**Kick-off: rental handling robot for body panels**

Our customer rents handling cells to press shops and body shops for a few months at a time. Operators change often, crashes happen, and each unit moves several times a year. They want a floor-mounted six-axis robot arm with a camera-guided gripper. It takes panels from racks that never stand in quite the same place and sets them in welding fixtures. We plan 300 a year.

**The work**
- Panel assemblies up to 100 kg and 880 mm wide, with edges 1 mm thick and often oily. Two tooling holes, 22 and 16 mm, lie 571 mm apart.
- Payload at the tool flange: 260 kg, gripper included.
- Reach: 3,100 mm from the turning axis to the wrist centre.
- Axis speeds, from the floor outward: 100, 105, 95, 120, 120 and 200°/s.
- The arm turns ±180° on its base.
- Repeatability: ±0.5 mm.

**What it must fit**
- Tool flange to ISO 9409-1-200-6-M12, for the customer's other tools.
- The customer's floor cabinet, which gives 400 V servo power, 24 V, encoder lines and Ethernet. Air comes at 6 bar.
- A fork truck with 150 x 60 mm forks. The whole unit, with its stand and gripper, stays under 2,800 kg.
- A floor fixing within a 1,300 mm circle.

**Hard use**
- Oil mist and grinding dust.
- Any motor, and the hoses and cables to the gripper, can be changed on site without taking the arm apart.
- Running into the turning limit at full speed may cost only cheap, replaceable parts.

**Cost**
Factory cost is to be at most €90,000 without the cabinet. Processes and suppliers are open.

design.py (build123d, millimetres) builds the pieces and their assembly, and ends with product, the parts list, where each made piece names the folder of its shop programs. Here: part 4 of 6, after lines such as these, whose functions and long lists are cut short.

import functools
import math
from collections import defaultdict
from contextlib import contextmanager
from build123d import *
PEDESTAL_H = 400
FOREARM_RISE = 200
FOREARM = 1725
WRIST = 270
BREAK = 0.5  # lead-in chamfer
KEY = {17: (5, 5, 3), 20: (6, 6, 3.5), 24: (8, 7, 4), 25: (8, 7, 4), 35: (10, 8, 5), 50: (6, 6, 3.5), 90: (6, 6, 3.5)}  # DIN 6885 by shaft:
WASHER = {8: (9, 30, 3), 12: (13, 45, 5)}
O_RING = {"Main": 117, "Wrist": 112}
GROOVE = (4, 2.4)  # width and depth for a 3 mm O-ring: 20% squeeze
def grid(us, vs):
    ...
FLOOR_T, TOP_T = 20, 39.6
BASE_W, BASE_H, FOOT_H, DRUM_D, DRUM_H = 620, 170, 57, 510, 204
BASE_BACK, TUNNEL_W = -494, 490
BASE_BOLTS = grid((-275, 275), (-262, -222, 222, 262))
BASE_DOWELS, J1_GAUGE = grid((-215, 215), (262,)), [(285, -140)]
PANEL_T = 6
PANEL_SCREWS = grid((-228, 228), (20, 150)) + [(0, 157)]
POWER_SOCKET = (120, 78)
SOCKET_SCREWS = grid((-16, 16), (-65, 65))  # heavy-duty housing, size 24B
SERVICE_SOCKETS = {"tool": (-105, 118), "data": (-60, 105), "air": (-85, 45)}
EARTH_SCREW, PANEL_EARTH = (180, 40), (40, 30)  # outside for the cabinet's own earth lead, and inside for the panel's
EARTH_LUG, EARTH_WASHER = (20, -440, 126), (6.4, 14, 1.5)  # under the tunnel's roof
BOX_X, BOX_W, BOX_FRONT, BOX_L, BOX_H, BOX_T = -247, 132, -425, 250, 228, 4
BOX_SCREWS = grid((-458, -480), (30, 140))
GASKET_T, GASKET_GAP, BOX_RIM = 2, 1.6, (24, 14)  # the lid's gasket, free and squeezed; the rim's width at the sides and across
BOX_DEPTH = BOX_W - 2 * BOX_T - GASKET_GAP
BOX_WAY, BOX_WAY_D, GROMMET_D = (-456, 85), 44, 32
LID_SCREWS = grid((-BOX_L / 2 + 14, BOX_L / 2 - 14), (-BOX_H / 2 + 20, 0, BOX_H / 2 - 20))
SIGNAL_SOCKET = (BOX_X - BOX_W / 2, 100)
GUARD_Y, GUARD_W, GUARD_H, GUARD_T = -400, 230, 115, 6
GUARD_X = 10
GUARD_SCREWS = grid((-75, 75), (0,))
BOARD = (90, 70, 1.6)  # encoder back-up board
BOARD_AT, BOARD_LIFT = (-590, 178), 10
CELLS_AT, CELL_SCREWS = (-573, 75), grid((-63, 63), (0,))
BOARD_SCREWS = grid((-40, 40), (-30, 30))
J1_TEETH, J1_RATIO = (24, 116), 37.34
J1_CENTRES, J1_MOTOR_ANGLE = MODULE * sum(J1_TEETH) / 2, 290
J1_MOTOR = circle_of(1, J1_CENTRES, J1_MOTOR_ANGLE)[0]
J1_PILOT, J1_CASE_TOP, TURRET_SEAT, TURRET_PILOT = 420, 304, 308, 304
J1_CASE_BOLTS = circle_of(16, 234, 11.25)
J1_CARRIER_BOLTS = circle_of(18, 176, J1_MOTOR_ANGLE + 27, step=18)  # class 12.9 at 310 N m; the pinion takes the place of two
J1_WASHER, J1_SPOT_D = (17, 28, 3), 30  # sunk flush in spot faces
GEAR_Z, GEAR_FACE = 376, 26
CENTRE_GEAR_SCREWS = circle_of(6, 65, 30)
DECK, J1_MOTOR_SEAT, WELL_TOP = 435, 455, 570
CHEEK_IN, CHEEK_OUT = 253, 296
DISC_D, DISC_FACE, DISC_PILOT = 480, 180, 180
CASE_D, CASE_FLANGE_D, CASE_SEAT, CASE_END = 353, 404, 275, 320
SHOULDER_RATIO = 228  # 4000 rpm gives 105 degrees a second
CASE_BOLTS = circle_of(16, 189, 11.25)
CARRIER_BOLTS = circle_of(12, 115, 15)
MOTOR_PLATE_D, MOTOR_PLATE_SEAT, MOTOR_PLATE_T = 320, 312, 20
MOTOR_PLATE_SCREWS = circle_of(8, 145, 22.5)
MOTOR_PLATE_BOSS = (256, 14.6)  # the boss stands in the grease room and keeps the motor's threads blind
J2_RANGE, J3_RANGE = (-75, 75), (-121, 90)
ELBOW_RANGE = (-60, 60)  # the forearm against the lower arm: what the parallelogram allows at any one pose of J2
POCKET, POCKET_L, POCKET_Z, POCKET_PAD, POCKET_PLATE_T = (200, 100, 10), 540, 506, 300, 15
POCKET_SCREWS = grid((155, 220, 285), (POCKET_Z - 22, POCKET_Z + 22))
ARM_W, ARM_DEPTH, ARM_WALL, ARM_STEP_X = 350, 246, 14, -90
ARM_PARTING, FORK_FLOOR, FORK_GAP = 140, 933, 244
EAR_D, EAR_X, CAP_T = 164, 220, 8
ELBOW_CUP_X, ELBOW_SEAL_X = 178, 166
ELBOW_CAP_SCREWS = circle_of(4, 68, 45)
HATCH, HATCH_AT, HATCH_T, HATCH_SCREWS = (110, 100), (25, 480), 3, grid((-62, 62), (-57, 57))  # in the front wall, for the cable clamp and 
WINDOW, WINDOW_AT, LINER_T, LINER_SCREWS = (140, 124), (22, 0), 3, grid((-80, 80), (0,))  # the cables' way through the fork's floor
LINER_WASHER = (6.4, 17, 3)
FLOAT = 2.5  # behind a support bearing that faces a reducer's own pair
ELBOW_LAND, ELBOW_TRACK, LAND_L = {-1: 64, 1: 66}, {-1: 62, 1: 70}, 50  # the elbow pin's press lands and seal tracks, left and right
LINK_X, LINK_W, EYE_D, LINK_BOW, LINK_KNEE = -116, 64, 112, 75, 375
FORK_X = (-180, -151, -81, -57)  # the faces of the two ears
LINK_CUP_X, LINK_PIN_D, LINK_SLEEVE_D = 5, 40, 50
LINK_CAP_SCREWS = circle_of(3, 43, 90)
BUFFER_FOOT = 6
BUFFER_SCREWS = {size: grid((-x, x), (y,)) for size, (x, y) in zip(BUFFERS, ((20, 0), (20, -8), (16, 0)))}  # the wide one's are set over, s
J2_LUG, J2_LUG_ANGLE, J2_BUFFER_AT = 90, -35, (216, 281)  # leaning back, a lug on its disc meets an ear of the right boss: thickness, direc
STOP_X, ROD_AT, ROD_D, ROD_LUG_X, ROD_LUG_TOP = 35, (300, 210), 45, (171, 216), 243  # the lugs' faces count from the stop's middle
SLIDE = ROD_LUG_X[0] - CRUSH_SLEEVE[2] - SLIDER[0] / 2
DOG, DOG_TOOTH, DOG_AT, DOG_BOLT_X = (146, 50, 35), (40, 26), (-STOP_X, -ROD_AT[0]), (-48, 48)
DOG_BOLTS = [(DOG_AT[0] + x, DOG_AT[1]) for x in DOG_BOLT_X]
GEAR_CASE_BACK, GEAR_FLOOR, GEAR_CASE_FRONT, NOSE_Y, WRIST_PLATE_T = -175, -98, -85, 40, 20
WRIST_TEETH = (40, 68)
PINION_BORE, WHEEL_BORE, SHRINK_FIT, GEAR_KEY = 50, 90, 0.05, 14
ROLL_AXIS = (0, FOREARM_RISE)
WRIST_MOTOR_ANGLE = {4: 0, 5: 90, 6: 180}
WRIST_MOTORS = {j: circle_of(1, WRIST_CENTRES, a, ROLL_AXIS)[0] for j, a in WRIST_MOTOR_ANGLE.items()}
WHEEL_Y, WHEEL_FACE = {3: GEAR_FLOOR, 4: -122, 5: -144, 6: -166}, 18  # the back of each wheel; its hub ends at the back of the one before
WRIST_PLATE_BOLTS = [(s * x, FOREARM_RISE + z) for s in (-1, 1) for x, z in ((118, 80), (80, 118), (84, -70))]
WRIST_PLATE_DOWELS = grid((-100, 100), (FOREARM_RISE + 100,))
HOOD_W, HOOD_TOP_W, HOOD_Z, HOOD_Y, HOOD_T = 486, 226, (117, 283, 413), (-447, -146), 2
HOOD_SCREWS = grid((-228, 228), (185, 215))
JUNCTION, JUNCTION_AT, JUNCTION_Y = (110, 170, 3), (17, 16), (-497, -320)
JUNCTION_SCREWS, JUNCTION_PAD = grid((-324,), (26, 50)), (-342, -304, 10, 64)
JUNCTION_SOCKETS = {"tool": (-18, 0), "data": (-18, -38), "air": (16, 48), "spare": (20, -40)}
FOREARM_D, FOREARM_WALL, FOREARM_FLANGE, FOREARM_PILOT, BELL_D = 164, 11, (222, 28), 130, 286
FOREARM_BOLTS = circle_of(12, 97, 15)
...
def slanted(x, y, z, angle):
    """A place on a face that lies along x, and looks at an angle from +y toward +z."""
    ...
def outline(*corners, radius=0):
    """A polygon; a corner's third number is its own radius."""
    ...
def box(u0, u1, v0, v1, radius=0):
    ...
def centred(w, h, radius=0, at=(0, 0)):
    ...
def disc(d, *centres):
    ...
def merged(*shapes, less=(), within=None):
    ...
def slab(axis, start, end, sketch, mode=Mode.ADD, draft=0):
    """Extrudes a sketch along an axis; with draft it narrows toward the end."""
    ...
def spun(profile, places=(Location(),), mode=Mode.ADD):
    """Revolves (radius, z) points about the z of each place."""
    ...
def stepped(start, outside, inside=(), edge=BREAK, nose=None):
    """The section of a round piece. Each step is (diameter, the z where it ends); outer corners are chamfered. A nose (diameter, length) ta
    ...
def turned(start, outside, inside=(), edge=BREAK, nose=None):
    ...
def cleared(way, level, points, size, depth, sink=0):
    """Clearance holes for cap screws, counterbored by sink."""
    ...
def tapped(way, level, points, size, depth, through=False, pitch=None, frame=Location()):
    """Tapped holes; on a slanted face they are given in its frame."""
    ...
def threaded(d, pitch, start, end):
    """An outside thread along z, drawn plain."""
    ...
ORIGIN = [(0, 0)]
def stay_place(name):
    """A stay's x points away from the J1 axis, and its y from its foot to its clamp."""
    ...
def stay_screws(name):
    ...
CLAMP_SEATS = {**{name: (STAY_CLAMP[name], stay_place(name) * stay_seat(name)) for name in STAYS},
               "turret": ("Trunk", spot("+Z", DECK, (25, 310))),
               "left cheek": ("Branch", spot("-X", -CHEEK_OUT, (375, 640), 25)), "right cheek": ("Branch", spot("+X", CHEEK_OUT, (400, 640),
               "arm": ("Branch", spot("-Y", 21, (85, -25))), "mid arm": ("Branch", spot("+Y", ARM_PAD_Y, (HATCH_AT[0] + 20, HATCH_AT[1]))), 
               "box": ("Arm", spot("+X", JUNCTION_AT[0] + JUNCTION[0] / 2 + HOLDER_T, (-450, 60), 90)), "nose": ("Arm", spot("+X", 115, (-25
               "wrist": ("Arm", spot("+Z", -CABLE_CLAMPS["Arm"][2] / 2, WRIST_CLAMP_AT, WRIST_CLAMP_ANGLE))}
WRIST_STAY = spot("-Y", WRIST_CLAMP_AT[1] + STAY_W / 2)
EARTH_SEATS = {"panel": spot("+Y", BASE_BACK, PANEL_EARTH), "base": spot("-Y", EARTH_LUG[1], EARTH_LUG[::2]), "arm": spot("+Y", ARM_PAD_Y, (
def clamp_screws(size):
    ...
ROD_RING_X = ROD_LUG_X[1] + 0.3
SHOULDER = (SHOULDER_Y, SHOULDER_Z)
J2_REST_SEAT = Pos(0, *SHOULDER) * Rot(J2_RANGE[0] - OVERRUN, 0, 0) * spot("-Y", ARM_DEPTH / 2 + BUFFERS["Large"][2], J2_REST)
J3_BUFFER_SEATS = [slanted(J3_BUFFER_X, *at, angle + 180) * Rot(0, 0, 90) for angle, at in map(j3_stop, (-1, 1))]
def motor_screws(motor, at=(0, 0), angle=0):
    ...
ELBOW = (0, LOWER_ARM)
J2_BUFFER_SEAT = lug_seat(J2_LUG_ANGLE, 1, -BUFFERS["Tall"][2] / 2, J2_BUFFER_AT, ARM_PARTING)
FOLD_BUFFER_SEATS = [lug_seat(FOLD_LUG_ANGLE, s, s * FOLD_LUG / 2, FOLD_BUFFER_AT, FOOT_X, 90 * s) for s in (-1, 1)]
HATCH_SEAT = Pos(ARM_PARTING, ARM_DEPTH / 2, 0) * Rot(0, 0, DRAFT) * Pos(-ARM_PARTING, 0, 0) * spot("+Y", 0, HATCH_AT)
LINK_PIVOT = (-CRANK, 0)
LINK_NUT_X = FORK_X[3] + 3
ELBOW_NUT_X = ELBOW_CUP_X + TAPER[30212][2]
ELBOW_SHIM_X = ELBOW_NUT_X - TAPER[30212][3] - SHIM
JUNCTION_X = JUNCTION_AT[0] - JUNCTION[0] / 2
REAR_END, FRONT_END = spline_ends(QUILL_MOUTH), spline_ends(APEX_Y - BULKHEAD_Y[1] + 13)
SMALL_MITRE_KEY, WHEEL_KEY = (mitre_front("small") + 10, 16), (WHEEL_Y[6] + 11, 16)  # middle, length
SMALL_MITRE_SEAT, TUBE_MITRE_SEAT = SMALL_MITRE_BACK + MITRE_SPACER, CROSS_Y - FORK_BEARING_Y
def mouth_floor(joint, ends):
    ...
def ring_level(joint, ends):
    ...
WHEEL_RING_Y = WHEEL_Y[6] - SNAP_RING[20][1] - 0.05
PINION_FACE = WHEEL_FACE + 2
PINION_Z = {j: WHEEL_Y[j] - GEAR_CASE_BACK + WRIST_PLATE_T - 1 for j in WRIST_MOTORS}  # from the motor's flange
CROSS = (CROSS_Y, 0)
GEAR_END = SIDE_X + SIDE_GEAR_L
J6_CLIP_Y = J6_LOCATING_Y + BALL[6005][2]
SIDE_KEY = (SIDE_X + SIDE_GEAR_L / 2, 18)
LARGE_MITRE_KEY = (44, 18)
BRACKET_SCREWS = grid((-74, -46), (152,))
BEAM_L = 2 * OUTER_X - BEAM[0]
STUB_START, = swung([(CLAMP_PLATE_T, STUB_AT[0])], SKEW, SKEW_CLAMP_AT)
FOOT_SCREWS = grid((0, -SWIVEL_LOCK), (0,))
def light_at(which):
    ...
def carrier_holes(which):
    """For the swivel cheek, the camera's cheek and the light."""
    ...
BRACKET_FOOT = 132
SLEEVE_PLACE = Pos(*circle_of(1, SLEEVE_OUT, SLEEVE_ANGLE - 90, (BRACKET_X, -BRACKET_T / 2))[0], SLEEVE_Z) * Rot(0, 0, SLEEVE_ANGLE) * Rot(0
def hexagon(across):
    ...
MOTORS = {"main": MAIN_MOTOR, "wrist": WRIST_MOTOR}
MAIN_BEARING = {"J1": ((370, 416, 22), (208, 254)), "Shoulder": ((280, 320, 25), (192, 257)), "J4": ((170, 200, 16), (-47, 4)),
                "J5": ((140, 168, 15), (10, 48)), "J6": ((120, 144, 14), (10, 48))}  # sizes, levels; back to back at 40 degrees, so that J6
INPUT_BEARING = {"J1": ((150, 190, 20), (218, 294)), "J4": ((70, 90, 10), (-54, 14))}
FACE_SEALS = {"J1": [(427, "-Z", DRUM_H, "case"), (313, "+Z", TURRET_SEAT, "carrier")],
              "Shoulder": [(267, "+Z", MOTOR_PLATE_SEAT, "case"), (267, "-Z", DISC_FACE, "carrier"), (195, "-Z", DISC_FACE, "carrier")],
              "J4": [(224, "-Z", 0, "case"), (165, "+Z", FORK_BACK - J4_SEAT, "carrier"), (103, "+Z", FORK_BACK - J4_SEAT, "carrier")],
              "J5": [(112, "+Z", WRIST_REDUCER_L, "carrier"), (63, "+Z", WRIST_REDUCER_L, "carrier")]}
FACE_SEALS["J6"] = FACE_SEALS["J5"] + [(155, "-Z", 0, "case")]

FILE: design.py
# ---- Gripper units ----
@piece
def make_clamp_body():
    """Toggle head, sensor cassette, flat cylinder and end cap, with ports on both edges. z = 0 is its mounting face; the shaft looks toward -z."""
    width, t = CLAMP_BODY
    half, middle, (upper, lower) = width / 2, (0, t / 2), CLAMP_PORTS.values()
    with BuildPart() as part:
        slab("Z", 0, t, outline((-half, upper - 12), (half, upper - 12), (half, -30), (26, 26, 22), (-26, 26, 22), (-half, -30), radius=4))
        chamfer(part.edges().group_by(Axis.Z)[-1], 2)
        slab("Z", t, t + 4, disc(42))  # bearing cap
        slab("Z", t - 4, t, box(-11, 11, -132, -36, 8), CUT)
        slab("X", -half - 6, half + 6, centred(46, 30, 4, (CLAMP_SOCKET, t / 2)))
        slab("Y", lower + 10, upper - 12, centred(width - 6, t - 8, 20, middle))
        slab("Y", lower - 10, lower + 10, centred(width, t - 4, 8, middle))
        slab("Y", lower - 15, upper - 12, disc(7, *moved(grid((-25, 25), (-18, 18)), middle)))  # tie rods
        slab("X", -half - 6, half + 6, merged(*[Pos(y, t / 2) * hexagon(16) for y in (upper, lower)]))
        spun(stepped(0, [(26.1, 10), (36.1, 40.1)], edge=0), mode=CUT)
        cleared("+Z", t, CLAMP_SCREWS, 8, t, sink=9)
    return part.part


@piece
def make_clamp_shaft():
    seat = -CLAMP_PLATE_T - JAW_GAP
    with BuildPart() as part:
        turned(seat, [(26, 10.1), (36, 40)])
        slab("Z", seat - JAW_T + 0.5, seat, centred(CLAMP_SQUARE, CLAMP_SQUARE, 2))
        tapped("-Z", seat - JAW_T + 0.5, ORIGIN, 8, 20)
    return part.part


@piece
def make_camera():
    """Its pivot is the x axis, and it looks toward -z. It has two threads on either side."""
    width, height, length = CAMERA
    with BuildPart() as part:
        slab("X", -width / 2, width / 2, centred(height, length, 5))
        spun(stepped(length / 2, [(32, 29), (38, 52)], [(0, 50), (32, 52)]), [spot("-Z", 0)])
        for way, s in SIDES:
            tapped(way, s * width / 2, CAMERA_SCREWS, 6, 10)
    return part.part


CAMERA_SCREWS = grid((0, CAMERA_LOCK), (0,))


@piece
def make_bar_light():
    """Its back is z = 0, and it shines toward -z. Each side has a slot for other mounts."""
    width, length, depth = LIGHT
    with BuildPart() as part:
        slab("Y", -length / 2, length / 2, merged(box(-width / 2, width / 2, -depth, 0, 3), less=[centred(24, 16, 0, (s * width / 2, -depth / 2)) for s in (-1, 1)]))
        slab("Z", -depth, 1 - depth, centred(width - 14, length - 20, 4), CUT)
        tapped("+Z", 0, LIGHT_SCREWS, 5, 12)
    return part.part


@piece
def make_barrel_sensor():
    """Its socket is at z = 0, and it looks toward +z."""
    d, length = SENSOR
    with BuildPart() as part:
        turned(0, [(d, length)], [(0, length - 1), (d - 4, length)])
        threaded(d, 1, length, 0)
    return part.part


@piece
def make_sensor_nut():
    across, t = SENSOR_NUT
    with BuildPart() as part:
        slab("Z", 0, t, hexagon(across))
        tapped("+Z", t, ORIGIN, SENSOR[0], t, through=True, pitch=1)
    return part.part


@piece
def make_module_base():
    with BuildPart() as part:
        slab("Z", 0, MODULE_T, merged(*[box(-95, 95, z - 26, z + MODULE_TOP, 4) for z in MODULE_Z]))
        slab("Z", 0, 12, box(-20, 20, *MODULE_Z))
        cleared("+Z", MODULE_T, MODULE_SCREWS, 4, MODULE_T)
    return part.part


@piece
def make_module_bank():
    with BuildPart() as part:
        slab("X", -78, 78, box(-24, 24, MODULE_T, 62, 3))
        slab("Z", 58, 62, merged(*[centred(1.5, 50, 0, (x, 0)) for x in range(-52, 53, 26)]), CUT)
    return part.part


# ======== Where each copy sits, in the order of assembly ========
BASE = Pos(0, 0, PEDESTAL_H)
ARM = BASE * Pos(0, *SHOULDER)
FORE = ARM * Pos(0, *ELBOW)
ROLL = FORE * Pos(0, *ROLL_AXIS)
HAND = ROLL * Pos(0, FOREARM, 0)
APEX = HAND * spot("-Y", CROSS_Y)
TOOL = HAND * Pos(0, WRIST, 0)
FRAME = TOOL * Pos(FRAME_AT) * Rot(-FRAME_TILT, 0, 0)
BOX_MOUTH = BASE * spot("-X", BOX_X - BOX_DEPTH - BOX_T, (BOX_FRONT - BOX_L / 2, BOX_H / 2))
SIDES = (("-X", -1), ("+X", 1))

PLACES, BODIES, JOINS, STEPS, JOINTS, COUPLES = defaultdict(list), defaultdict(list), [], [[]], [], []


def up(z):
    return Pos(0, 0, z)


def axis_of(location, way="+Z"):
    return (location * Pos(WAYS[way])).position - location.position


def numbers(vector):
    return [round(v, 6) for v in vector]


def place(name, body, location, **joins):
    """Gives a copy its place, its body and its joins (press="Base-1")."""
    PLACES[name].append(location)
    copy = f"{name}-{len(PLACES[name])}"
    BODIES[body].append(copy)
    JOINS.extend([copy, other, kind] for kind, others in joins.items() for other in ([others] if isinstance(others, str) else others or []))
    return copy


def step(copies, way=None, travel=0):
    motion = {"from": numbers(WAYS[way] if isinstance(way, str) else way), "travel": travel} if STEPS[-1] else {}
    STEPS[-1].append({"put": list(copies), **motion})


def round_corner(*moves):
    """The way of the last step goes on by these moves."""
    last = STEPS[-1][-1]
    last["path"] = [numbers(Vector(last.pop("from")) * last.pop("travel")), *map(list, moves)]


def led_in(*moves):
    """The last step's way goes on outward by these straight moves."""
    last = STEPS[-1][-1]
    last["path"] = [numbers(Vector(move)) for move in (Vector(last.pop("from")) * last.pop("travel"), *moves)]


def put(name, body, location, way=None, travel=0, **joins):
    copy = place(name, body, location, **joins)
    step([copy], way or axis_of(location), travel)
    return copy


@contextmanager
def bench(group, way, travel):
    """What is built aside, and then goes in as one."""
    STEPS.append([])
    yield
    steps, first = STEPS.pop(), not STEPS[-1]
    STEPS[-1].append({"group": group, "steps": steps})
    if first:
        STEPS[-1].append({"put": ["@" + group]})
    else:
        step(["@" + group], way, travel)


LOCKED = "Thread lock screw"  # a cap screw bought with a DIN 267-27 adhesive patch


def screws(size, length, body, frame, way, level, points, kind="Cap screw", run_in=30):
    seats = [frame * spot(way, level, p) for p in points]
    step([place(f"{kind} M{size}x{length}", body, seat) for seat in seats], axis_of(seats[0]), length + run_in)


def washers(name, body, frame, way, level, points):
    seats = [frame * spot(way, level, p) for p in points]
    step([place(name, body, seat) for seat in seats], axis_of(seats[0]), 20)


def bearing(number, location, way, travel, shaft_body, housing_body, shaft=None, housing=None):
    rings = place(f"Bearing {number} inner ring", shaft_body, location, press=shaft), place(f"Bearing {number} outer ring", housing_body, location, press=housing)
    step(rings, way, travel)
    return rings


def keyed(body, location, shaft, seat):
    width, height, _ = KEY[shaft]
    return put(f"Key {width}x{height}x{seat[1]}", body, location * Pos(shaft / 2, 0, seat[0]), axis_of(location, "+X"), 12)


def hinge(name, on, location, travel=None, moves=None):
    JOINTS.append({"name": name, "type": "hinge", "on": on, "moves": moves or name, "at": numbers(location.position), "axis": numbers(axis_of(location)), **({"range": list(travel)} if travel else {})})


def couple(follows, drive, ratio, follower, driver, **more):
    COUPLES.append({"follows": follows, "drive": drive, "ratio": ratio, "between": [follower, driver], **more})


def reducer(name, location, way, travel, fixed, output, driven=None, input_place=None, case_turn=0):
    """Returns its carrier and its input."""
    parts = [place(f"{name} reducer carrier", output, location)]
    if driven:
        parts.append(place(f"{name} reducer input", driven, input_place))
    parts.append(place(f"{name} reducer case", fixed, location * Rot(0, 0, case_turn)))
    for kind, table, inner, outer in (("main", MAIN_BEARING, output, fixed), ("input", INPUT_BEARING, driven, output)):
        for z in table[name][1] if name in table else ():
            parts += [place(f"{name} {kind} bearing inner ring", inner, location * up(z)), place(f"{name} {kind} bearing outer ring", outer, location * up(z))]
    with bench(f"{output} reducer", way, travel):
        step(parts)
        for bore, face, level, part in FACE_SEALS[name]:
            put(f"O ring {bore}x3", fixed if part == "case" else output, location * spot(face, level) * up(-GROOVE[1] / 2), travel=120)
    return parts[:2]


def grease_plugs(body, frame, way, level, points):
    seats = [frame * spot(way, level, p) * up(-0.5) for p in points]
    step([place("Grease plug", body, seat) for seat in seats], axis_of(seats[0]), 20)


DRIVEN_BY = {}


def shrink_on(gear, hub, body, seat, bore, face, way):
    """A ground gear goes warm over its key, against the shoulder of its hub."""
    keyed(body, seat, bore, (face / 2, GEAR_KEY))
    return put(gear, body, seat, way, 50, press=hub)


def motor(joint, size, body, location, pinion, turn=0.0):
    """A servo motor with its O-ring and pinion; returns the pinion."""
    m, name, rotor, spin = MOTORS[size], f"{size.title()} motor", f"{joint} motor", location * Rot(0, 0, turn)
    with bench(rotor, -axis_of(location), 450):
        parts = [place(f"{name} {part}", body, location) for part in ("housing", "brake", "encoder", "stator")] + [place(f"{name} rotor", rotor, spin)]
        step(parts)
        put(f"O ring {O_RING[size.title()]}x3", body, location * up(-GROOVE[1] / 2), travel=100)
        if size == "wrist":
            with bench(pinion, axis_of(spin), 100):
                gear = shrink_on("Wrist pinion", put(pinion, rotor, spin), rotor, spin * up(PINION_Z[int(joint[1])]), PINION_BORE, PINION_FACE, axis_of(spin))
        else:
            gear = put(pinion, rotor, spin, travel=100)
        if "reducer" in pinion:
            seat = m["reach"] + 13
        else:
            seat = m["reach"] + (7 if size == "main" else 4)
            put(f"Washer M{m['end_screw']}", rotor, spin * up(seat - WASHER[m["end_screw"]][2]), travel=50)
        screws(m["end_screw"], 35 if size == "main" else 20, rotor, spin, "+Z", seat, ORIGIN, LOCKED)
    screws(m["screw"], 35 if size == "main" else 30, body, location, "-Z", -m["flange"], motor_screws(m))
    hinge(rotor, body, location)
    DRIVEN_BY[joint] = parts[-2:]
    return gear


def heavy_connector(location):
    step([place("Bulkhead housing", "base", location), place("Hood plug", "base", location)], "-Y", 60)
    screws(4, 10, "base", location, "+Z", 4, SOCKET_SCREWS)


def buffers(size, body, frame, seats):
    for seat in seats:
        put(f"{size} buffer", body, frame * seat, travel=20)
        screws(8, 16, body, frame * seat, "+Z", BUFFER_FOOT, BUFFER_SCREWS[size], LOCKED)


def build_j1_stop():
    line = BASE * spot("+X", STOP_X, ROD_AT)
    sleeves = [put("Crush sleeve", "base", BASE * spot(flip(way), STOP_X + s * ROD_LUG_X[0], ROD_AT), "+Z", 100) for way, s in SIDES]
    put("Stop slider", "J1 stop", line, "+Z", 100)
    put("Stop rod", "base", line, travel=470, glue=sleeves)
    for way, s in SIDES:
        put("Snap ring 45", "base", BASE * spot(way, STOP_X + s * ROD_RING_X, ROD_AT), travel=20)
    JOINTS.append({"name": "J1 stop", "type": "slide", "on": "base", "moves": "J1 stop", "at": numbers(line.position), "axis": [1, 0, 0], "range": [-SLIDE, SLIDE]})


def build_base():
    floor = put("Pedestal floor", "base", Location())
    shell = put("Pedestal shell", "base", up(FLOOR_T), travel=50, weld=floor)
    top = put("Pedestal top", "base", up(PEDESTAL_H - TOP_T), travel=50, weld=shell)
    for at in BASE_DOWELS:
        put("Dowel 16x60", "base", BASE * Pos(*at, -35), travel=50, press=top)
    with bench("base", "+Z", 50):
        base = put("Base", "base", BASE)
        put("Base cable stay", "base", BASE * stay_place("base"), "-Z", 200)
        screws(6, 16, "base", BASE, "-Z", STAYS["base"][0] - STAY_T, stay_screws("base"), LOCKED)
    screws(20, 90, "base", BASE, "+Z", FOOT_H - 3, BASE_BOLTS)
    build_j1_stop()
    put("Cable tube", "base", BASE * up(190), travel=60, press=base)
    carrier, sleeve = reducer("J1", BASE, "+Z", 300, "base", "turret", "centre gear", BASE * Rot(0, 0, J1_MOTOR_ANGLE))
    screws(16, 110, "base", BASE, "+Z", J1_CASE_TOP - 18, J1_CASE_BOLTS)
    wheel_place = BASE * spot("+Z", GEAR_Z, angle=J1_MOTOR_ANGLE)
    wheel = put("Centre gear", "centre gear", wheel_place, travel=100)
    screws(8, 30, "centre gear", wheel_place, "+Z", GEAR_FACE - 9, CENTRE_GEAR_SCREWS)
    with bench("turret", "+Z", 200):
        turret = put("Turret", "turret", BASE)
        put("Stop dog", "turret", BASE * spot("+Y", DOG_AT[1] - DOG[1] / 2, (DOG_AT[0], TURRET_SEAT)), "-Z", 30)
        screws(16, 40, "turret", BASE, "-Z", TURRET_SEAT - DOG[2] + 16, DOG_BOLTS, LOCKED)
    washers("Turret washer", "turret", BASE, "+Z", DECK - J1_WASHER[2], J1_CARRIER_BOLTS)
    screws(16, 150, "turret", BASE, "+Z", DECK, J1_CARRIER_BOLTS)
    put("Seal 100x120x12", "turret", BASE * spot("-Z", DECK - 2), "+Z", 40, press=turret)
    grease_plugs("turret", BASE, "+Z", DECK, PORTS["turret"])
    put("Deck cable stay", "turret", BASE * stay_place("deck"), "+Z", 40)
    screws(6, 16, "turret", BASE, "+Z", DECK + STAY_T, stay_screws("deck"), LOCKED)
    hinge("J1", "base", BASE * up(TURRET_SEAT), (-180, 180), "turret")
    hinge("centre gear", "turret", wheel_place)
    pinion = motor("J1", "main", "turret", BASE * spot("-Z", J1_MOTOR_SEAT, J1_MOTOR, J1_MOTOR_ANGLE + 90), "J1 pinion", 180 / J1_TEETH[0])
    couple("centre gear", "J1", -J1_RATIO, sleeve, carrier, unit=True)
    couple("J1 motor", "centre gear", J1_TEETH[1] / J1_TEETH[0], pinion, wheel)
    for way, s in SIDES:
        with bench(f"fork pocket {way}", way, 60):
            pad = put("Pocket plate", "turret", BASE * spot(way, s * POCKET_PAD, (0, POCKET_Z)))
            put("Fork pocket", "turret", BASE * spot("+Y", 0, (s * (POCKET_PAD + POCKET_PLATE_T + POCKET[0] / 2), POCKET_Z)), way, 30, weld=pad)
        screws(12, 60, "turret", BASE, flip(way), s * CHEEK_IN, POCKET_SCREWS, run_in=100)


def build_shoulder():
    buffers("Wide", "turret", BASE, J3_BUFFER_SEATS[1:])
    buffers("Large", "turret", BASE, [J2_REST_SEAT])
    slant = 10
    with bench("lower arm and crank", axis_of(Rot(slant, 0, 0)), 700):
        arm = put("Lower arm", "lower arm", ARM)
        buffers("Tall", "lower arm", ARM, [J2_BUFFER_SEAT])
        buffers("Wide", "lower arm", ARM, FOLD_BUFFER_SEATS)
        inner, _ = bearing(6020, ARM * spot("+X", ARM_STEP_X), "-X", 130, "crank", "lower arm", housing=arm)
        put("Crank", "crank", ARM, "-X", 150, press=inner)
    STEPS[-1][-1]["turn"] = {"at": numbers(ARM.position), "axis": [1, 0, 0], "angle": slant - J2_LUG_ANGLE}  # slung in leaning back, so that the lug passes its ear, and then raised
    buffers("Wide", "turret", BASE, J3_BUFFER_SEATS[:1])
    for (way, s), joint, body, travel in zip(SIDES, ("J3", "J2"), ("crank", "lower arm"), (J3_RANGE, J2_RANGE)):
        side = ARM * spot(way, 0)
        pivot = {"J2": "J2", "J3": "J3 crank"}[joint]
        hinge(pivot, "turret", ARM * spot("+X", s * DISC_FACE), travel, body)
        carrier, _ = reducer("Shoulder", side, way, 200, "turret", body)
        screws(12, 55, "turret", side, "+Z", CASE_END - 13, CASE_BOLTS)
        screws(16, 120, body, side, "+Z", CASE_SEAT, CARRIER_BOLTS)
        put("Shoulder motor plate", "turret", side * up(MOTOR_PLATE_SEAT - MOTOR_PLATE_BOSS[1]), travel=50)
        face = MOTOR_PLATE_SEAT + MOTOR_PLATE_T
        screws(10, 30, "turret", side, "+Z", face, MOTOR_PLATE_SCREWS)
        grease_plugs("turret", side, "+Z", face, PORTS["shoulder"])
        gear = motor(joint, "main", "turret", ARM * spot(flip(way), s * face), "Shoulder reducer input")
        couple(f"{joint} motor", pivot, -s * SHOULDER_RATIO, gear, carrier, unit=True)


def build_elbow():
    window = ARM * Pos(*WINDOW_AT, FORK_FLOOR)
    put("Window liner", "lower arm", window, travel=250)
    washers("Liner washer", "lower arm", window, "+Z", LINER_T, LINER_SCREWS)
    screws(6, 16, "lower arm", window, "+Z", LINER_T + LINER_WASHER[2], LINER_SCREWS, LOCKED)
    housing = put("Elbow housing", "forearm", FORE, travel=250)
    put("Elbow pin", "forearm", FORE * spot("+X", 0), travel=460, press=housing)
    for way, s in SIDES[::-1]:
        side = FORE * spot(way, 0)
        put(f"Seal {ELBOW_TRACK[s]}x90x10", "lower arm", side * up(ELBOW_SEAL_X), travel=70, press="Lower arm-1")
        if s > 0:
            put("Shim ring 60", "forearm", side * up(ELBOW_SHIM_X), travel=60)
        bearing(30212, side * up(ELBOW_CUP_X), way, 60, "forearm", "lower arm", housing="Lower arm-1")
        put("Lock nut KM12", "forearm", side * up(ELBOW_NUT_X), travel=40)
    grease_plugs("lower arm", ARM, "+Y", EAR_D / 2, PORTS["ears"])
    hinge("J3", "lower arm", FORE * spot("+X", 0), ELBOW_RANGE, "forearm")
    pivots = ((ARM, "crank", "Crank-1", "Black link cap"), (FORE, "forearm", housing, "Yellow link cap"))
    with bench("link", "-Y", 250):
        foot = ARM * Pos(LINK_X, *LINK_PIVOT)
        link = put("Link", "link", foot)
        grease_plugs("link", foot, "+Y", EYE_D / 2, PORTS["link"])
        for frame, body, _, _ in pivots:
            for way, _ in SIDES:
                eye = frame * spot(way, LINK_X, LINK_PIVOT)
                bearing(32008, eye * up(LINK_CUP_X), way, 50, body, "link", housing=link)
                put("Seal 50x68x7", "link", eye * spot("-Z", LINK_W / 2), way, 30, press=link)
    for frame, body, host, cap in pivots:
        line = frame * spot("+X", 0, LINK_PIVOT)
        put("Link pin", body, line, "-X", 150, press=host)
        put("Link sleeve", body, line, travel=60)
        put("Lock nut KM8", body, line * up(LINK_NUT_X), travel=30)
        put(cap, body, frame * spot("-X", FORK_X[0], LINK_PIVOT, 180), travel=15)
        screws(6, 16, body, frame, "-X", FORK_X[0] - CAP_T, moved(LINK_CAP_SCREWS, LINK_PIVOT), "Sunk screw")
    hinge("link", "crank", ARM * spot("+X", LINK_X, LINK_PIVOT))
    for way, s in SIDES:
        put("Elbow cap", "lower arm", FORE * spot(way, s * EAR_X), travel=20)
        screws(6, 16, "lower arm", FORE, way, s * (EAR_X + CAP_T), ELBOW_CAP_SCREWS, "Sunk screw")


QUILLS = {3: "forearm", 4: "J4 tube", 5: "J5 tube", 6: "J6 shaft"}  # the bodies of the drive line, from the outside in


def close_mouth(joint, frame, ends, quill, host, floating=False):
    """The bearing, snap ring and lip seal where a quill leaves the piece round it."""
    number, way = QUILL_BEARING[joint], axis_of(frame)
    bearing(number, frame * up(mouth_floor(joint, ends) + FLOAT * floating), way, 130, QUILLS[joint], QUILLS[joint - 1], quill, host)
    if not floating:
        put(f"Snap ring {BALL[number][0]}", QUILLS[joint], frame * up(ring_level(joint, ends)), travel=130)
    put("Seal {}x{}x{}".format(*BALL[number]), QUILLS[joint - 1], frame * spot("-Z", ends[joint - 1]), way, 130, press=host)


def build_drive_line():
    line, host = ROLL * spot("+Y", 0), "Elbow housing-1"
    for j in (4, 5, 6):
        with bench(f"J{j} quill", "-Y", 260):
            quill = put(f"J{j} quill" if j < 6 else "J6 rear shaft", QUILLS[j], line)
            wheel = QUILLS[j], line * up(WHEEL_Y[j]), WHEEL_BORE, WHEEL_FACE, "-Y"
            if j < 6:
                shrink_on("Wrist wheel", quill, *wheel)
            bearing(QUILL_BEARING[j], line * up(WHEEL_Y[j - 1]), "+Y" if j < 6 else "-Y", 180, QUILLS[j], QUILLS[j - 1], quill, host)
            if j == 6:
                put("Shim ring 20", QUILLS[j], line * up(WHEEL_Y[j - 1] - SHIM), "-Y", 40)
                keyed(QUILLS[j], line, 20, WHEEL_KEY)
                with bench("J6 wheel", "-Y", 40):
                    shrink_on("Wrist wheel", put("J6 wheel hub", QUILLS[j], line), *wheel)
                put("Snap ring 20", QUILLS[j], line * up(WHEEL_RING_Y), "-Y", 20)
        close_mouth(j, line, REAR_END, quill, host)
        hinge(QUILLS[j], "forearm", ROLL * spot("-Y", WHEEL_Y[j]))
        host = quill
    forearm = put("Forearm", "forearm", ROLL, "+Y", 120)
    for _, s in SIDES:
        screws(12, 50, "forearm", ROLL, "+Y", NOSE_Y + FOREARM_FLANGE[1], [p for p in FOREARM_BOLTS if s * p[0] > 0])
        round_corner((s * 250, 0, 0))
    for j in (6, 5, 4):
        with bench(f"J{j} drive tube", "+Y", 1480):
            rear, front = line * up(REAR_END[j] + SPLINE_NECK), APEX * up(FRONT_END[j] + SPLINE_NECK)
            tube = put(f"J{j} drive tube", QUILLS[j], rear)
            for seat in (rear, front):
                put(f"J{j} spline sleeve", QUILLS[j], seat, -axis_of(seat), 30, weld=tube)
    put("Seal 70x90x10", "forearm", line * up(BULKHEAD_Y[1] - 10), travel=90, press=forearm)
    for way, s in (("+Z", 1), ("-Z", -1)):
        grease_plugs("forearm", ROLL, way, s * BELL_D / 2, PORTS["bell"])


def cartridge(body, location, size, turn):
    """A cross shaft in its two bearings; returns its housing, its mitre gear and its place."""
    spin, outward, width = location * Rot(0, 0, turn), axis_of(location), BALL[6005][2]
    with bench(body, outward, 170):
        housing = put("Bearing cartridge", "wrist", location)
        rings = [bearing(6005, location * up(z), way, 30, body, "wrist", housing=housing)[0] for z, way in ((CARTRIDGE_NOSE, -outward), (SIDE_X - width, outward))]
        with bench(f"{body} and key", -outward, 130):
            shaft = put(f"{size.title()} cross shaft", body, spin, press=rings)
            keyed(body, spin, *((25, LARGE_MITRE_KEY) if size == "large" else (SMALL_MITRE_BORE, SMALL_MITRE_KEY)))
        keyed(body, spin, 25, SIDE_KEY)
        mitre = put(f"{size.title()} mitre gear", body, spin, -outward, 40, press=shaft)
        put("Cartridge shim", "wrist", location * up(SIDE_SEAT), -outward, 130)
    screws(6, 20, "wrist", location, "+Z", SIDE_X - 7, CARTRIDGE_SCREWS)
    hinge(body, "wrist", location * up(SIDE_SEAT))
    return housing, mitre, spin


def side_gear(body, spin):
    gear = put("Side gear", body, spin * up(SIDE_X), travel=40)
    put("Circlip 25", body, spin * up(GEAR_END + 0.05), travel=20)
    return gear

def build_wrist():
    small, large, spur = (180 / teeth for teeth in (MITRE["small"][0], MITRE["large"][0], SIDE_TEETH))  # half a pitch
    with bench("wrist", "+Y", 200):
        fork = put("Wrist fork", "wrist", HAND)
        with bench("wrist quills", "-Y", 160):
            quill = put("J5 front quill", "J5 tube", APEX)
            keyed("J5 tube", APEX, TUBE_MITRE_BORE, TUBE_MITRE_KEY)
            tube_mitre = put("Tube mitre gear", "J5 tube", APEX, "+Y", 60, press=quill)
            put("Shim ring 55", "J5 tube", APEX * up(TUBE_MITRE_SEAT - SHIM), travel=240)
            bearing(6011, APEX * up(TUBE_MITRE_SEAT), "-Y", 240, "J5 tube", "wrist", quill, fork)
            with bench("J6 front shaft", "+Y", 320):
                shaft = put("J6 front shaft", "J6 shaft", APEX)
                bearing(6004, APEX * up(SMALL_MITRE_SEAT), "+Y", 50, "J6 shaft", "J5 tube", shaft, quill)
                put("Mitre spacer", "J6 shaft", APEX, "+Y", 40)
                keyed("J6 shaft", APEX, SMALL_MITRE_BORE, SMALL_MITRE_KEY)
                shaft_mitre = put("Small mitre gear", "J6 shaft", APEX, "+Y", 40, press=shaft)
            close_mouth(6, APEX, FRONT_END, shaft, quill)
        seat = HAND * spot("+Y", J4_SEAT)
        carrier, sleeve = reducer("J4", seat, "-Y", 260, "forearm", "wrist", "J4 tube", APEX)
        screws(12, 80, "wrist", seat, "-Z", -33, J4_CARRIER_BOLTS)
        close_mouth(5, APEX, FRONT_END, quill, sleeve, floating=True)
        hinge("J4", "forearm", seat, (-360, 360), "wrist")
        couple("J4 tube", "J4", J4_RATIO, sleeve, carrier, unit=True)

        forward = HAND * spot("+Y", 0)
        j6_turn = 2 * small - spur
        with bench("hand", "+Y", 200):
            hand = put("J6 housing", "hand", HAND)
            support, _ = bearing(6814, HAND * spot("-X", CARTRIDGE_NOSE), "+X", 40, "wrist", "hand", housing=hand)
            put("Seal 75x90x8", "hand", HAND * spot("-X", HUB_RIGHT - BREAK), "+X", 30, press=hand)
            with bench("J6 input", "+Y", 180):
                spin = forward * Rot(0, 0, j6_turn)
                stub = put("J6 input shaft", "J6 input", spin)
                bearing(6305, forward * up(J6_BEARING_Y), "+Y", 160, "J6 input", "hand", stub, hand)
                put("Input spacer", "J6 input", spin, "+Y", 140)
                with bench("J6 bearing plate", "+Y", 100):
                    disc_plate = put("J6 bearing plate", "hand", forward, press=hand)
                    bearing(6005, forward * up(J6_LOCATING_Y), "-Y", 40, "J6 input", "hand", stub, disc_plate)
                    put("Bore circlip 47", "hand", HAND * spot("-Y", J6_LOCATING_Y - 0.05), travel=20)
                put("Circlip 25", "J6 input", spin * up(J6_CLIP_Y + 0.05), travel=70)
                put("Mitre spacer", "J6 input", spin, "-Y", 40)
                keyed("J6 input", spin, SMALL_MITRE_BORE, SMALL_MITRE_KEY)
                keyed("J6 input", spin, 25, (J6_SEAT + 28, SIDE_KEY[1]))
                last_mitre = put("Small mitre gear", "J6 input", spin, "-Y", 40, press=stub)
            with bench("J6 reducer", "+Y", 80):
                j6_carrier, j6_sleeve = reducer("J6", forward * up(J6_SEAT), None, 0, "hand", "flange", "J6 input", spin * up(J6_SEAT), J6_CASE_TURN)
                put("Tool flange", "flange", TOOL * spot("+Y", 0, angle=90), travel=30)
                screws(10, 70, "flange", forward, "-Z", J6_SEAT + 18, WRIST_CARRIER_BOLTS)
            screws(8, 35, "hand", forward, "+Z", J6_SEAT + 20, J6_CASE_BOLTS)
        j5_turn = spur - large
        barrel = HAND * spot("+X", -SIDE_SEAT)
        j5_carrier, _ = reducer("J5", barrel, "-X", 120, "wrist", "hand")
        screws(8, 25, "wrist", barrel, "-Z", 10, J5_CASE_BOLTS)
        screws(10, 70, "hand", HAND, "-X", 18 - SIDE_SEAT, WRIST_CARRIER_BOLTS)
        j5_spin = HAND * spot("-X", 0) * Rot(0, 0, j5_turn)
        with bench("J5 input", "-X", 80):
            j5_shaft = put("J5 input shaft", "J5 input", j5_spin)
            keyed("J5 input", j5_spin, 25, (SIDE_SEAT - 28, SIDE_KEY[1]))
            j5_sleeve = put("J5 reducer input", "J5 input", barrel * Rot(0, 0, -j5_turn), "+X", 60, press=j5_shaft)
            bearing(6804, HAND * spot("-X", -J5_NOSE_X), "+X", 30, "J5 input", "hand", j5_shaft, j5_carrier)
            _, outer_ring = bearing(6005, HAND * spot("-X", -J5_BEARING_X), "-X", 50, "J5 input", "wrist", j5_shaft)
        put("Wrist side plate", "wrist", HAND * spot("-X", -SIDE_SEAT), travel=60, press=outer_ring)
        screws(8, 20, "wrist", HAND, "-X", 9 - SIDE_X, SIDE_PLATE_SCREWS)
        put("Support ring 25", "J5 input", j5_spin * up(SIDE_X - SUPPORT_RING[2]), travel=40)
        keyed("J5 input", j5_spin, 25, SIDE_KEY)
        hinge("J5", "wrist", HAND * spot("+X", 0), (-125, 125), "hand")
        hinge("J6", "hand", forward * up(J6_SEAT), (-360, 360), "flange")
        hinge("J5 input", "wrist", HAND * spot("-X", -SIDE_SEAT))
        hinge("J6 input", "hand", forward * up(J6_BEARING_Y))
        _, left_mitre, left_spin = cartridge("J5 cross shaft", HAND * spot("-X", 0, CROSS), "large", large)
        _, right_mitre, right_spin = cartridge("J6 cross shaft", HAND * spot("+X", 0, CROSS), "small", small)
        trunnion, centre_mitre, centre_spin = cartridge("J6 centre shaft", HAND * spot("+X", 0), "small", spur - small)
        JOINS.append([support, trunnion, "press"])
        couple("J5 input", "J5", -J5_RATIO, j5_sleeve, j5_carrier, unit=True)
        couple("J5 cross shaft", "J5 input", -1, side_gear("J5 cross shaft", left_spin), side_gear("J5 input", j5_spin))
        couple("J5 tube", "J5 cross shaft", -1, tube_mitre, left_mitre)
        couple("J6 input", "J6", J6_RATIO, j6_sleeve, j6_carrier, unit=True)
        couple("J6 centre shaft", "J6 input", -1, centre_mitre, last_mitre)
        couple("J6 cross shaft", "J6 centre shaft", -1, side_gear("J6 cross shaft", right_spin), side_gear("J6 centre shaft", centre_spin))
        couple("J6 shaft", "J6 cross shaft", -1, shaft_mitre, right_mitre)
        for way, s in SIDES:
            put("Gear cover", "wrist", HAND * spot(way, s * SIDE_X), travel=50)
            screws(6, 40, "wrist", HAND, way, s * (SIDE_X + COVER_T - 7), COVER_SCREWS)
            grease_plugs("wrist", HAND, way, s * (SIDE_X + COVER_T), PORTS["cover"])
        for way, s in (("+Z", 1), ("-Z", -1)):
            grease_plugs("wrist", HAND, way, s * NECK_D / 2, PORTS["fork"])
            grease_plugs("hand", HAND, way, s * 66, PORTS["hand"])
    screws(10, 50, "forearm", HAND, "+Y", J4_SEAT + J4_FLANGE[1], J4_CASE_BOLTS)


def build_wrist_drives():
    for at in WRIST_PLATE_DOWELS:
        put("Dowel 8x28", "forearm", FORE * spot("-Y", GEAR_CASE_BACK + 12, at), travel=30, press="Elbow housing-1")
    put("Wrist motor plate", "forearm", FORE * spot("-Y", GEAR_CASE_BACK), travel=320)
    face = GEAR_CASE_BACK - WRIST_PLATE_T
    screws(10, 25, "forearm", FORE, "-Y", face + 10.5, WRIST_PLATE_BOLTS)
    grease_plugs("forearm", FORE, "-Y", face, PORTS["elbow"])
    for n, j in enumerate(WRIST_MOTORS, 1):
        pinion = motor(f"J{j}", "wrist", "forearm", FORE * spot("+Y", face, WRIST_MOTORS[j], WRIST_MOTOR_ANGLE[j] + 180), f"J{j} pinion hub", 180 / WRIST_TEETH[0])
        couple(f"J{j} motor", QUILLS[j], WRIST_TEETH[1] / WRIST_TEETH[0], pinion, f"Wrist wheel-{n}")


def build_fittings():
    with bench("junction box", "+X", 300):
        tube = put("Junction box", "forearm", FORE * spot("-Y", JUNCTION_Y[1], JUNCTION_AT))
        end = FORE * spot("-Y", JUNCTION_Y[0], JUNCTION_AT)
        put("Junction plate", "forearm", end, travel=20, weld=tube)
        put("Clamp pad", "forearm", FORE * CLAMP_SEATS["box"][1] * up(-HOLDER_T), travel=20, weld=tube)
        for line, at in JUNCTION_SOCKETS.items():
            put("Air coupling" if line == "air" else "Service socket", "forearm", end * Pos(*at, 4), travel=30)
    screws(8, 16, "forearm", FORE, "+X", JUNCTION_X + JUNCTION[2], JUNCTION_SCREWS, LOCKED)
    for at in LOOP_POSTS:  # set with thread lock, the cross hole along y
        put("Loop post", "forearm", FORE * Pos(*at, LOOP_SEAT), travel=40)
    step([place(name, "forearm", FORE * Pos(0, LOOP_Y, LOOP_Z)) for name in ("Dress pack loop", "Retract spring")], "+Z", 40)
    screws(6, 20, "forearm", FORE, "-Y", LOOP_POSTS[0][1] - 15, [(x, LOOP_Z - LOOP_D / 2 - 4 - LOOP_FOOT / 2) for x, _ in LOOP_POSTS], LOCKED)
    put("Wrist cable stay", "wrist", HAND * WRIST_STAY, "-Z", 30)
    screws(8, 20, "wrist", HAND, "-Z", -CHEEK_H / 2 - STAY_T, WRIST_STAY_SCREWS, LOCKED)

    with bench("battery box", "-X", 60):
        corner = BASE * Pos(BOX_X, BOX_FRONT, 0)
        walls = put("Battery box", "base", corner * up(BOX_T))
        plates = [put("Battery box end", "base", corner * up(z), way, 20, weld=walls) for way, z in (("-Z", 0), ("+Z", BOX_H - BOX_T))]
        put("Battery box rim", "base", BOX_MOUTH * up(-BOX_T), travel=20, weld=[walls, *plates])
        put("Grommet", "base", BASE * spot("-X", BOX_X, BOX_WAY), travel=20)
        wall = BASE * spot("-X", BOX_X - BOX_T, BOARD_AT, 180)
        step([place("Board spacer", "base", wall * Pos(p)) for p in BOARD_SCREWS], "-X", 140)
        put("Backup board", "base", wall * up(BOARD_LIFT), travel=140)
        screws(3, 16, "base", wall, "+Z", BOARD_LIFT + BOARD[2], BOARD_SCREWS)
        cells = BASE * spot("-X", BOX_X - BOX_T, CELLS_AT)
        put("Battery case", "base", cells, travel=140)
        screws(4, 10, "base", cells, "+Z", 6, CELL_SCREWS)
        heavy_connector(BASE * spot("-Y", BOX_FRONT - BOX_L, SIGNAL_SOCKET))
    screws(6, 12, "base", BASE, "-X", BOX_X - BOX_T, BOX_SCREWS, LOCKED)


# The body that carries each cable clamp, and the frame that its seat is given in.
CLAMP_HOSTS = {"base": ("base", BASE), **dict.fromkeys(("deck", "turret", "left cheek", "right cheek"), ("turret", BASE)), **dict.fromkeys(("arm", "mid arm"), ("lower arm", ARM)),
               **dict.fromkeys(("elbow", "box", "nose"), ("forearm", FORE)), "wrist": ("wrist", HAND)}
CLAMPED_BY, EARTHED_BY = {}, {}


def earth_screw(name, body, seat):
    put("Earth washer", body, seat, travel=20)
    EARTHED_BY[name] = put("Cap screw M6x12", body, seat * up(EARTH_WASHER[2]), travel=30)


def build_cable_clamps():
    """The lower halves go on first; the cables are laid into them, and the upper halves screwed down."""
    earth_screw("base", "base", BASE * EARTH_SEATS["base"])
    earth_screw("arm", "lower arm", ARM * EARTH_SEATS["arm"])
    for upper in (False, True):
        for name, (body, frame) in CLAMP_HOSTS.items():
            size, seat = CLAMP_SEATS[name]
            height = CABLE_CLAMPS[size][2]
            CLAMPED_BY[name, upper] = put(f"{size} half" if size in CABLE_GUIDES else f"{size} clamp half", body, frame * seat * up(height / 2) * Rot(0, 180 * (not upper), 0), axis_of(frame * seat), 25)
            if upper:
                if name == "deck":  # from behind, over the J1 motor
                    led_in((0, 0, 300), (0, -500, 0))
                screws(6, 5 * ((height + 12) // 5), body, frame * seat, "+Z", height, clamp_screws(size), LOCKED)
                if name == "turret":
                    led_in((0, -260, 0), (0, 0, 250), (0, -500, 0))


def build_covers():
    """They go on once the cables are laid."""
    with bench("hood", "-Y", 330):
        hood = put("Hood", "forearm", FORE * spot("-Y", HOOD_Y[1]))
        for s in (-1, 1):
            put("Hood lug", "forearm", FORE * spot("-Y", GEAR_CASE_BACK - WRIST_PLATE_T, (s * HOOD_SCREWS[-1][0], FOREARM_RISE)), "+Y", 80, weld=hood)
        put("Hood back", "forearm", FORE * spot("-Y", HOOD_Y[0] + HOOD_T), travel=20, weld=hood)
    screws(6, 30, "forearm", FORE, "+Y", GEAR_CASE_BACK, HOOD_SCREWS)
    put("Hatch cover", "lower arm", ARM * HATCH_SEAT, travel=20)
    screws(6, 16, "lower arm", ARM * HATCH_SEAT, "+Z", HATCH_T, HATCH_SCREWS, LOCKED)
    panel = BASE * spot("-Y", BASE_BACK)
    with bench("connector panel", "-Y", 60):
        put("Connector panel", "base", panel)
        earth_screw("panel", "base", BASE * EARTH_SEATS["panel"])
        heavy_connector(panel * Pos(*POWER_SOCKET, PANEL_T))
        for name, at in zip(("Tool connector", "Tool connector", "Air inlet"), SERVICE_SOCKETS.values()):
            put(name, "base", panel * Pos(*at, PANEL_T), travel=40)
    screws(6, 16, "base", panel, "+Z", PANEL_T, PANEL_SCREWS)
    earth_screw("outside", "base", panel * Pos(*EARTH_SCREW, PANEL_T))
    put("Lid gasket", "base", BOX_MOUTH, travel=20)
    put("Battery lid", "base", BOX_MOUTH * up(GASKET_GAP), travel=20)
    screws(4, 10, "base", BOX_MOUTH, "+Z", GASKET_GAP + BOX_T, LID_SCREWS, LOCKED)
    put("Guard", "base", BASE * spot("-Y", GUARD_Y + 15, (GUARD_X, BASE_H)), "+Z", 60)
    screws(10, 25, "base", BASE, "+Z", BASE_H + GUARD_T, moved(GUARD_SCREWS, (GUARD_X, GUARD_Y)), LOCKED)


# Each clamp: its place, and on which side of its plate the jaws lie.
CLAMPS = {"left clamp": (FRAME * spot("-Y", CLAMP_AT[1], (-CLAMP_AT[0], CLAMP_AT[2])), 1),
          "right clamp": (FRAME * spot("+Y", CLAMP_AT[1], (CLAMP_AT[0], CLAMP_AT[2]), 180), -1),
          "left inner clamp": (FRAME * spot("+X", -WEB_X - WEB_T / 2, (INNER_CLAMP_Y, CLAMP_Z)), -1),
          "right inner clamp": (FRAME * Pos(SKEW_CLAMP_AT) * Rot(0, 0, SKEW) * spot("+X", 0), -1)}


def layer(clamp, start, end):
    location, s = CLAMPS[clamp]
    return location * up(min(s * start, s * end))


def outrigger(side):
    return FRAME * Pos(side * OUTER_X, BEAM[0] / 2, ARM_Z) * Rot(-ARM_DROOP, 0, 0)


# Tie bridges: the copy that each stands on, the place of its foot beside the bundle's middle, and the bundle's radius.
BRIDGES = {**{f"beam {name}": ("Beam-2", FRAME * spot("-Y", 0, (x, TOP_BEAM_Z + BEAM[1] / 2)), 11) for name, x in (("left", -280), ("middle", 0), ("right", 280))},
           **{f"{side} outrigger {k}": (f"Outrigger-{n}", outrigger(s) * spot("+X", 0, (y, ARM_TUBE[1] / 2)), 7) for n, s, side in ((1, -1, "left"), (2, 1, "right")) for k, y in ((1, 220), (2, 440))}}


SENSOR_TAB = FRAME * spot("-Y", BAR_Y + POST[0] / 2 + SENSOR_TAB_T)


def build_gripper_frame():
    """MIG welded in a jig."""
    adapter = put("Adapter plate", "flange", TOOL * spot("+Y", 0, angle=90))
    out, rise = axis_of(FRAME, "+Y"), axis_of(FRAME)
    webs = [put("Adapter web", "flange", FRAME * spot("+X", s * WEB_X - WEB_T / 2), "+Y", 30, weld=adapter) for s in (-1, 1)]
    beams = [put("Beam", "flange", FRAME * spot("+X", -BEAM_L / 2, (0, z)), out, 100, weld=webs) for z in (0, TOP_BEAM_Z)]
    posts = []
    for (way, s), side in zip(SIDES, ("left", "right")):
        post = put("Outer post", "flange", FRAME * Pos(s * OUTER_X, 0, -BEAM[1] / 2 - 8), way, 30, weld=beams)
        arm = put("Outrigger", "flange", FRAME * Pos(s * OUTER_X, BEAM[0] / 2, ARM_Z) * Rot(-ARM_DROOP, 0, 0) * spot("+Y", 0, angle=90), out, 30, weld=post)
        put("Clamp plate", "flange", layer(f"{side} clamp", -CLAMP_PLATE_T, 0), out, 30, weld=arm)
        put("Outrigger tab", "flange", outrigger(s) * Pos(s * ARM_TUBE[0] / 2, *TAB_AT) * Rot(0, 0, 90 - 90 * s), way, 30, weld=arm)
        crook = (BEAM[0] / 2, ARM_Z - ARM_TUBE[1] / 2 / math.cos(math.radians(ARM_DROOP)))
        put("Outrigger knee", "flange", FRAME * spot("+X", s * OUTER_X - KNEE[2] / 2, crook), way, 60, weld=[post, arm])
        posts.append(put("Inner post", "flange", FRAME * Pos(s * INNER_X, POST_Y, POST_FOOT), out, 30, weld=beams))
        put("Parking strut", "flange", FRAME * Pos(s * (INNER_X - POST[0]), 76, 412) * Rot(-6, 0, 0) * spot("-Y", 0), rise, 320, weld=posts[-1])
    put("Inner clamp plate", "flange", layer("left inner clamp", -CLAMP_PLATE_T, 0), out, 30, weld=beams)
    stub = put("Clamp stub", "flange", FRAME * spot("+X", STUB_START[0], (STUB_START[1], CLAMP_Z + STUB_AT[1]), 90), "-X", 30, weld=arm)
    put("Clamp plate", "flange", layer("right inner clamp", -CLAMP_PLATE_T, 0), "-X", 30, weld=stub)
    bar = put("Camera bar", "flange", FRAME * spot("+X", -BAR_L / 2, (BAR_Y, BAR_Z)), -out, 30, weld=posts)
    for post, (way, s) in zip(posts, (("-Y", -1), ("+Y", 1))):
        corner = FRAME * spot(way, BEAM[0] / 2 - GUSSET[2] / 2, (s * (INNER_X - 8), BAR_Z - POST[1] / 2), 90 + 90 * s)
        put("Bar gusset", "flange", corner * up(-GUSSET[2] / 2), -out, 60, weld=[post, bar])
    put("Sensor tab", "flange", SENSOR_TAB, out, 30, weld=bar)
    for host, location, radius in BRIDGES.values():
        put("Tie bridge", "flange", location * up(radius), axis_of(location, "+Y"), 20, weld=host)


def build_clamp(name):
    location, s = CLAMPS[name]
    jaws = "+Z" if s > 0 else "-Z"
    seat = location * spot(flip(jaws), -s * CLAMP_PLATE_T, angle=90 + 90 * s)
    DRIVEN_BY[name] = [place("Clamp body", "flange", seat), place("Clamp shaft", name, seat)]
    step(DRIVEN_BY[name], axis_of(seat), 45)
    led_in(axis_of(location, "-Y") * 300)
    screws(8, 55, "flange", seat, "+Z", 45, CLAMP_SCREWS, LOCKED)
    foot, outward, top = location * Pos(REST_AT), axis_of(location, jaws), REST_SHIM + REST[1]
    block = foot * up(s * (top - REST[1] / 2))
    put("Rest shim", "flange", layer(name, 0, REST_SHIM) * Pos(REST_AT), outward, 40)
    rest = put("Clamp rest", "flange", block, outward, 40)
    if pin := {"right inner clamp": "Locating pin", "left clamp": "Diamond pin"}.get(name):
        put(pin, "flange", block * spot("-Y", -REST[1] / 2, (REST_PIN, 0)), travel=40, press=rest)
    washers("Rest washer", "flange", foot, jaws, s * top, REST_SCREWS)
    screws(8, 70, "flange", foot, jaws, s * (top + REST_WASHER[2]), REST_SCREWS, LOCKED)
    step([place("Dowel 8x28", "flange", foot * spot(jaws, -s * 11, at), press=rest) for at in REST_DOWELS], outward, 70)
    with bench(f"{name} arm", outward, 70):
        jaw = layer(name, JAW_GAP, JAW_GAP + JAW_T)
        put("Clamp arm", name, jaw)
        put("Clamp finger", name, jaw, outward, 30)
        screws(8, 35, name, jaw, "+Y", FINGER_TOP, FINGER_SCREWS, LOCKED)
    put("Washer M8", name, location * spot(jaws, s * (JAW_GAP + JAW_T)), travel=20)
    screws(8, 20, name, location, jaws, s * (JAW_GAP + JAW_T + WASHER[8][2]), ORIGIN, LOCKED)
    hinge(name, "flange", location * spot("-Z", -s * CLAMP_PLATE_T), (0, CLAMP_OPEN))


def barrel_sensor(name, seat, thickness, behind):
    """It is set along its axis by a nut on either face of its holder; the seat is the holder's back."""
    with bench(name.lower(), axis_of(seat), 60):
        put(name, "flange", seat * up(-behind))
        put("Sensor nut", "flange", seat * up(thickness), travel=SENSOR[1])
    put("Sensor nut", "flange", seat * spot("-Z", 0), travel=behind + 10)


def slot_screws(frame, way, level, points):
    washers("Slot washer", "flange", frame, way, level, points)
    screws(6, 20, "flange", frame, way, level + math.copysign(SLOT_WASHER[2], level), points, LOCKED)


def build_camera(which):
    x, s, face, slope, along, aim = CAMERAS[which]
    side, (width, _, t), (swivel_holes, camera_holes, light_holes) = "+X" if s > 0 else "-X", CAMERA_FOOT, carrier_holes(which)
    foot = FRAME * slanted(x, BAR_Y, BAR_Z, 0 if face == "+Y" else -90) * Rot(0, 0, 180) * Pos(0, -FOOT_BOLTS[0][1], (POST[0] + t) / 2)
    swivel = Pos(foot.position) * Rot(slope - FRAME_TILT, 0, 0)
    carrier = swivel * up(-SWIVEL_REACH - CARRIER_T)
    pivot = carrier * Pos(0, along, -CAMERA_REACH)
    camera, cheek, front = pivot * Rot(90 - slope - aim, 0, 0), spot("+X", (s * (width + CHEEK_T) - CHEEK_T) / 2), -axis_of(carrier)
    with bench(f"{which} camera", front, 80):
        put(f"{which.title()} camera carrier", "flange", carrier)
        put("Swivel cheek", "flange", swivel * cheek, -front, 20)
        screws(5, 20, "flange", carrier, "-Z", 0, swivel_holes, "Sunk screw")
        put("Bar light", "flange", carrier * Pos(light_at(which)), front, 20)
        put("Camera cheek", "flange", pivot * cheek, front, 20)
        screws(5, 20, "flange", carrier, "+Z", CARRIER_T, light_holes + camera_holes, LOCKED)
        put("Camera", "flange", camera, flip(side), 20)
        slot_screws(camera, side, s * (width / 2 + CHEEK_T), CAMERA_SCREWS)
        put("Camera foot", "flange", foot, flip(side), 20)
        slot_screws(foot, flip(side), -s * (width / 2 + CHEEK_T), FOOT_SCREWS)
    screws(8, 70, "flange", foot, "-Z", -t / 2 - POST[0], FOOT_BOLTS, LOCKED)


def build_gripper():
    face = TOOL * spot("+Y", 0, angle=90)
    put("Dowel 12x28", "flange", face * Pos(*TOOL_PIN, -12), travel=30, press="Tool flange-1")
    with bench("gripper frame", "+Y", 80):
        build_gripper_frame()
        put("Centring ring", "flange", face, "-Y", 30, press="Adapter plate-1")
    seat = ADAPTER[2] - ADAPTER_SPOT[1]
    washers("Adapter washer", "flange", face, "+Z", seat, TOOL_BOLTS)
    screws(12, 45, "flange", face, "+Z", seat + ADAPTER_WASHER[2], TOOL_BOLTS, LOCKED)
    for name in CLAMPS:
        build_clamp(name)
    holder = CLAMPS["left clamp"][0] * Pos(SENSOR_HOLDER_AT) * spot("-Y", SENSOR_HOLDER[2] / 2)
    put("Sensor holder", "flange", holder, axis_of(holder, "+Y"), 20)
    screws(6, 45, "flange", holder, "+Y", SENSOR_HOLDER[1], moved(HOLDER_SCREWS, (0, SENSOR_HOLDER[2] / 2)), LOCKED)
    barrel_sensor("Part sensor", holder * Pos(PART_SENSOR_X, SENSOR_HOLDER[1] / 2), SENSOR_HOLDER[2], 8)
    barrel_sensor("Range sensor", SENSOR_TAB * spot("-Z", SENSOR_TAB_T, RANGE_SENSOR_AT), SENSOR_TAB_T, 12)
    for which in CAMERAS:
        build_camera(which)
    for s, side, module in ((-1, "Left", "Valve terminal"), (1, "Right", "Network block")):
        back = -BEAM[0] / 2
        with bench(f"{side} tray", axis_of(FRAME, "-Y"), 40):
            tray = put(f"{side} valve tray", "flange", FRAME * Pos(s * TRAY_X, back, TRAY_FOOT))
            put("Tray bar", "flange", FRAME * spot("-Y", back - TRAY_DEPTH, (s * TRAY_X, TRAY_BAR_Z)), travel=20, weld=tray)
            seat = FRAME * spot("-Y", back - TRAY_T, (s * MODULE_X, 0))
            step([place(f"{module} base", "flange", seat), *[place(f"{module} bank", "flange", seat * Pos(0, z, 0)) for z in MODULE_Z]], axis_of(FRAME, "-Z"), 230)
            screws(4, 30, "flange", seat, "+Z", MODULE_T, MODULE_SCREWS, LOCKED)
        screws(5, 10, "flange", FRAME, "-Y", back - TRAY_T, [(s * x, z) for x, z in TRAY_SCREWS], LOCKED)
    put("Hose bracket", "flange", TOOL * up(BRACKET_FOOT), "-Y", 30)
    screws(8, 25, "flange", TOOL, "-Y", -BRACKET_T, BRACKET_SCREWS, LOCKED)
    put("Dress pack sleeve", "flange", TOOL * SLEEVE_PLACE, travel=50)
    put("Sleeve nut", "flange", TOOL * SLEEVE_PLACE * spot("-Z", -BRACKET_T / 2), travel=35)


# ======== What each piece is made of, or bought as ========
IRON, STEEL, S355, GEAR_STEEL, SHAFT_STEEL, C45, ALUMINIUM = "ductile iron", "mild steel S235", "structural steel S355", "case-hardening steel 16MnCr5", "alloy steel 42CrMo4", "steel C45", "aluminium 6061-T6"
RUBBER = "rubber NBR"
YELLOW, DARK, GREY, BLACK, BRIGHT = "#dedb10 paint", "#484848 paint", "#a4a4a4 paint", "#161618 paint", "steel"
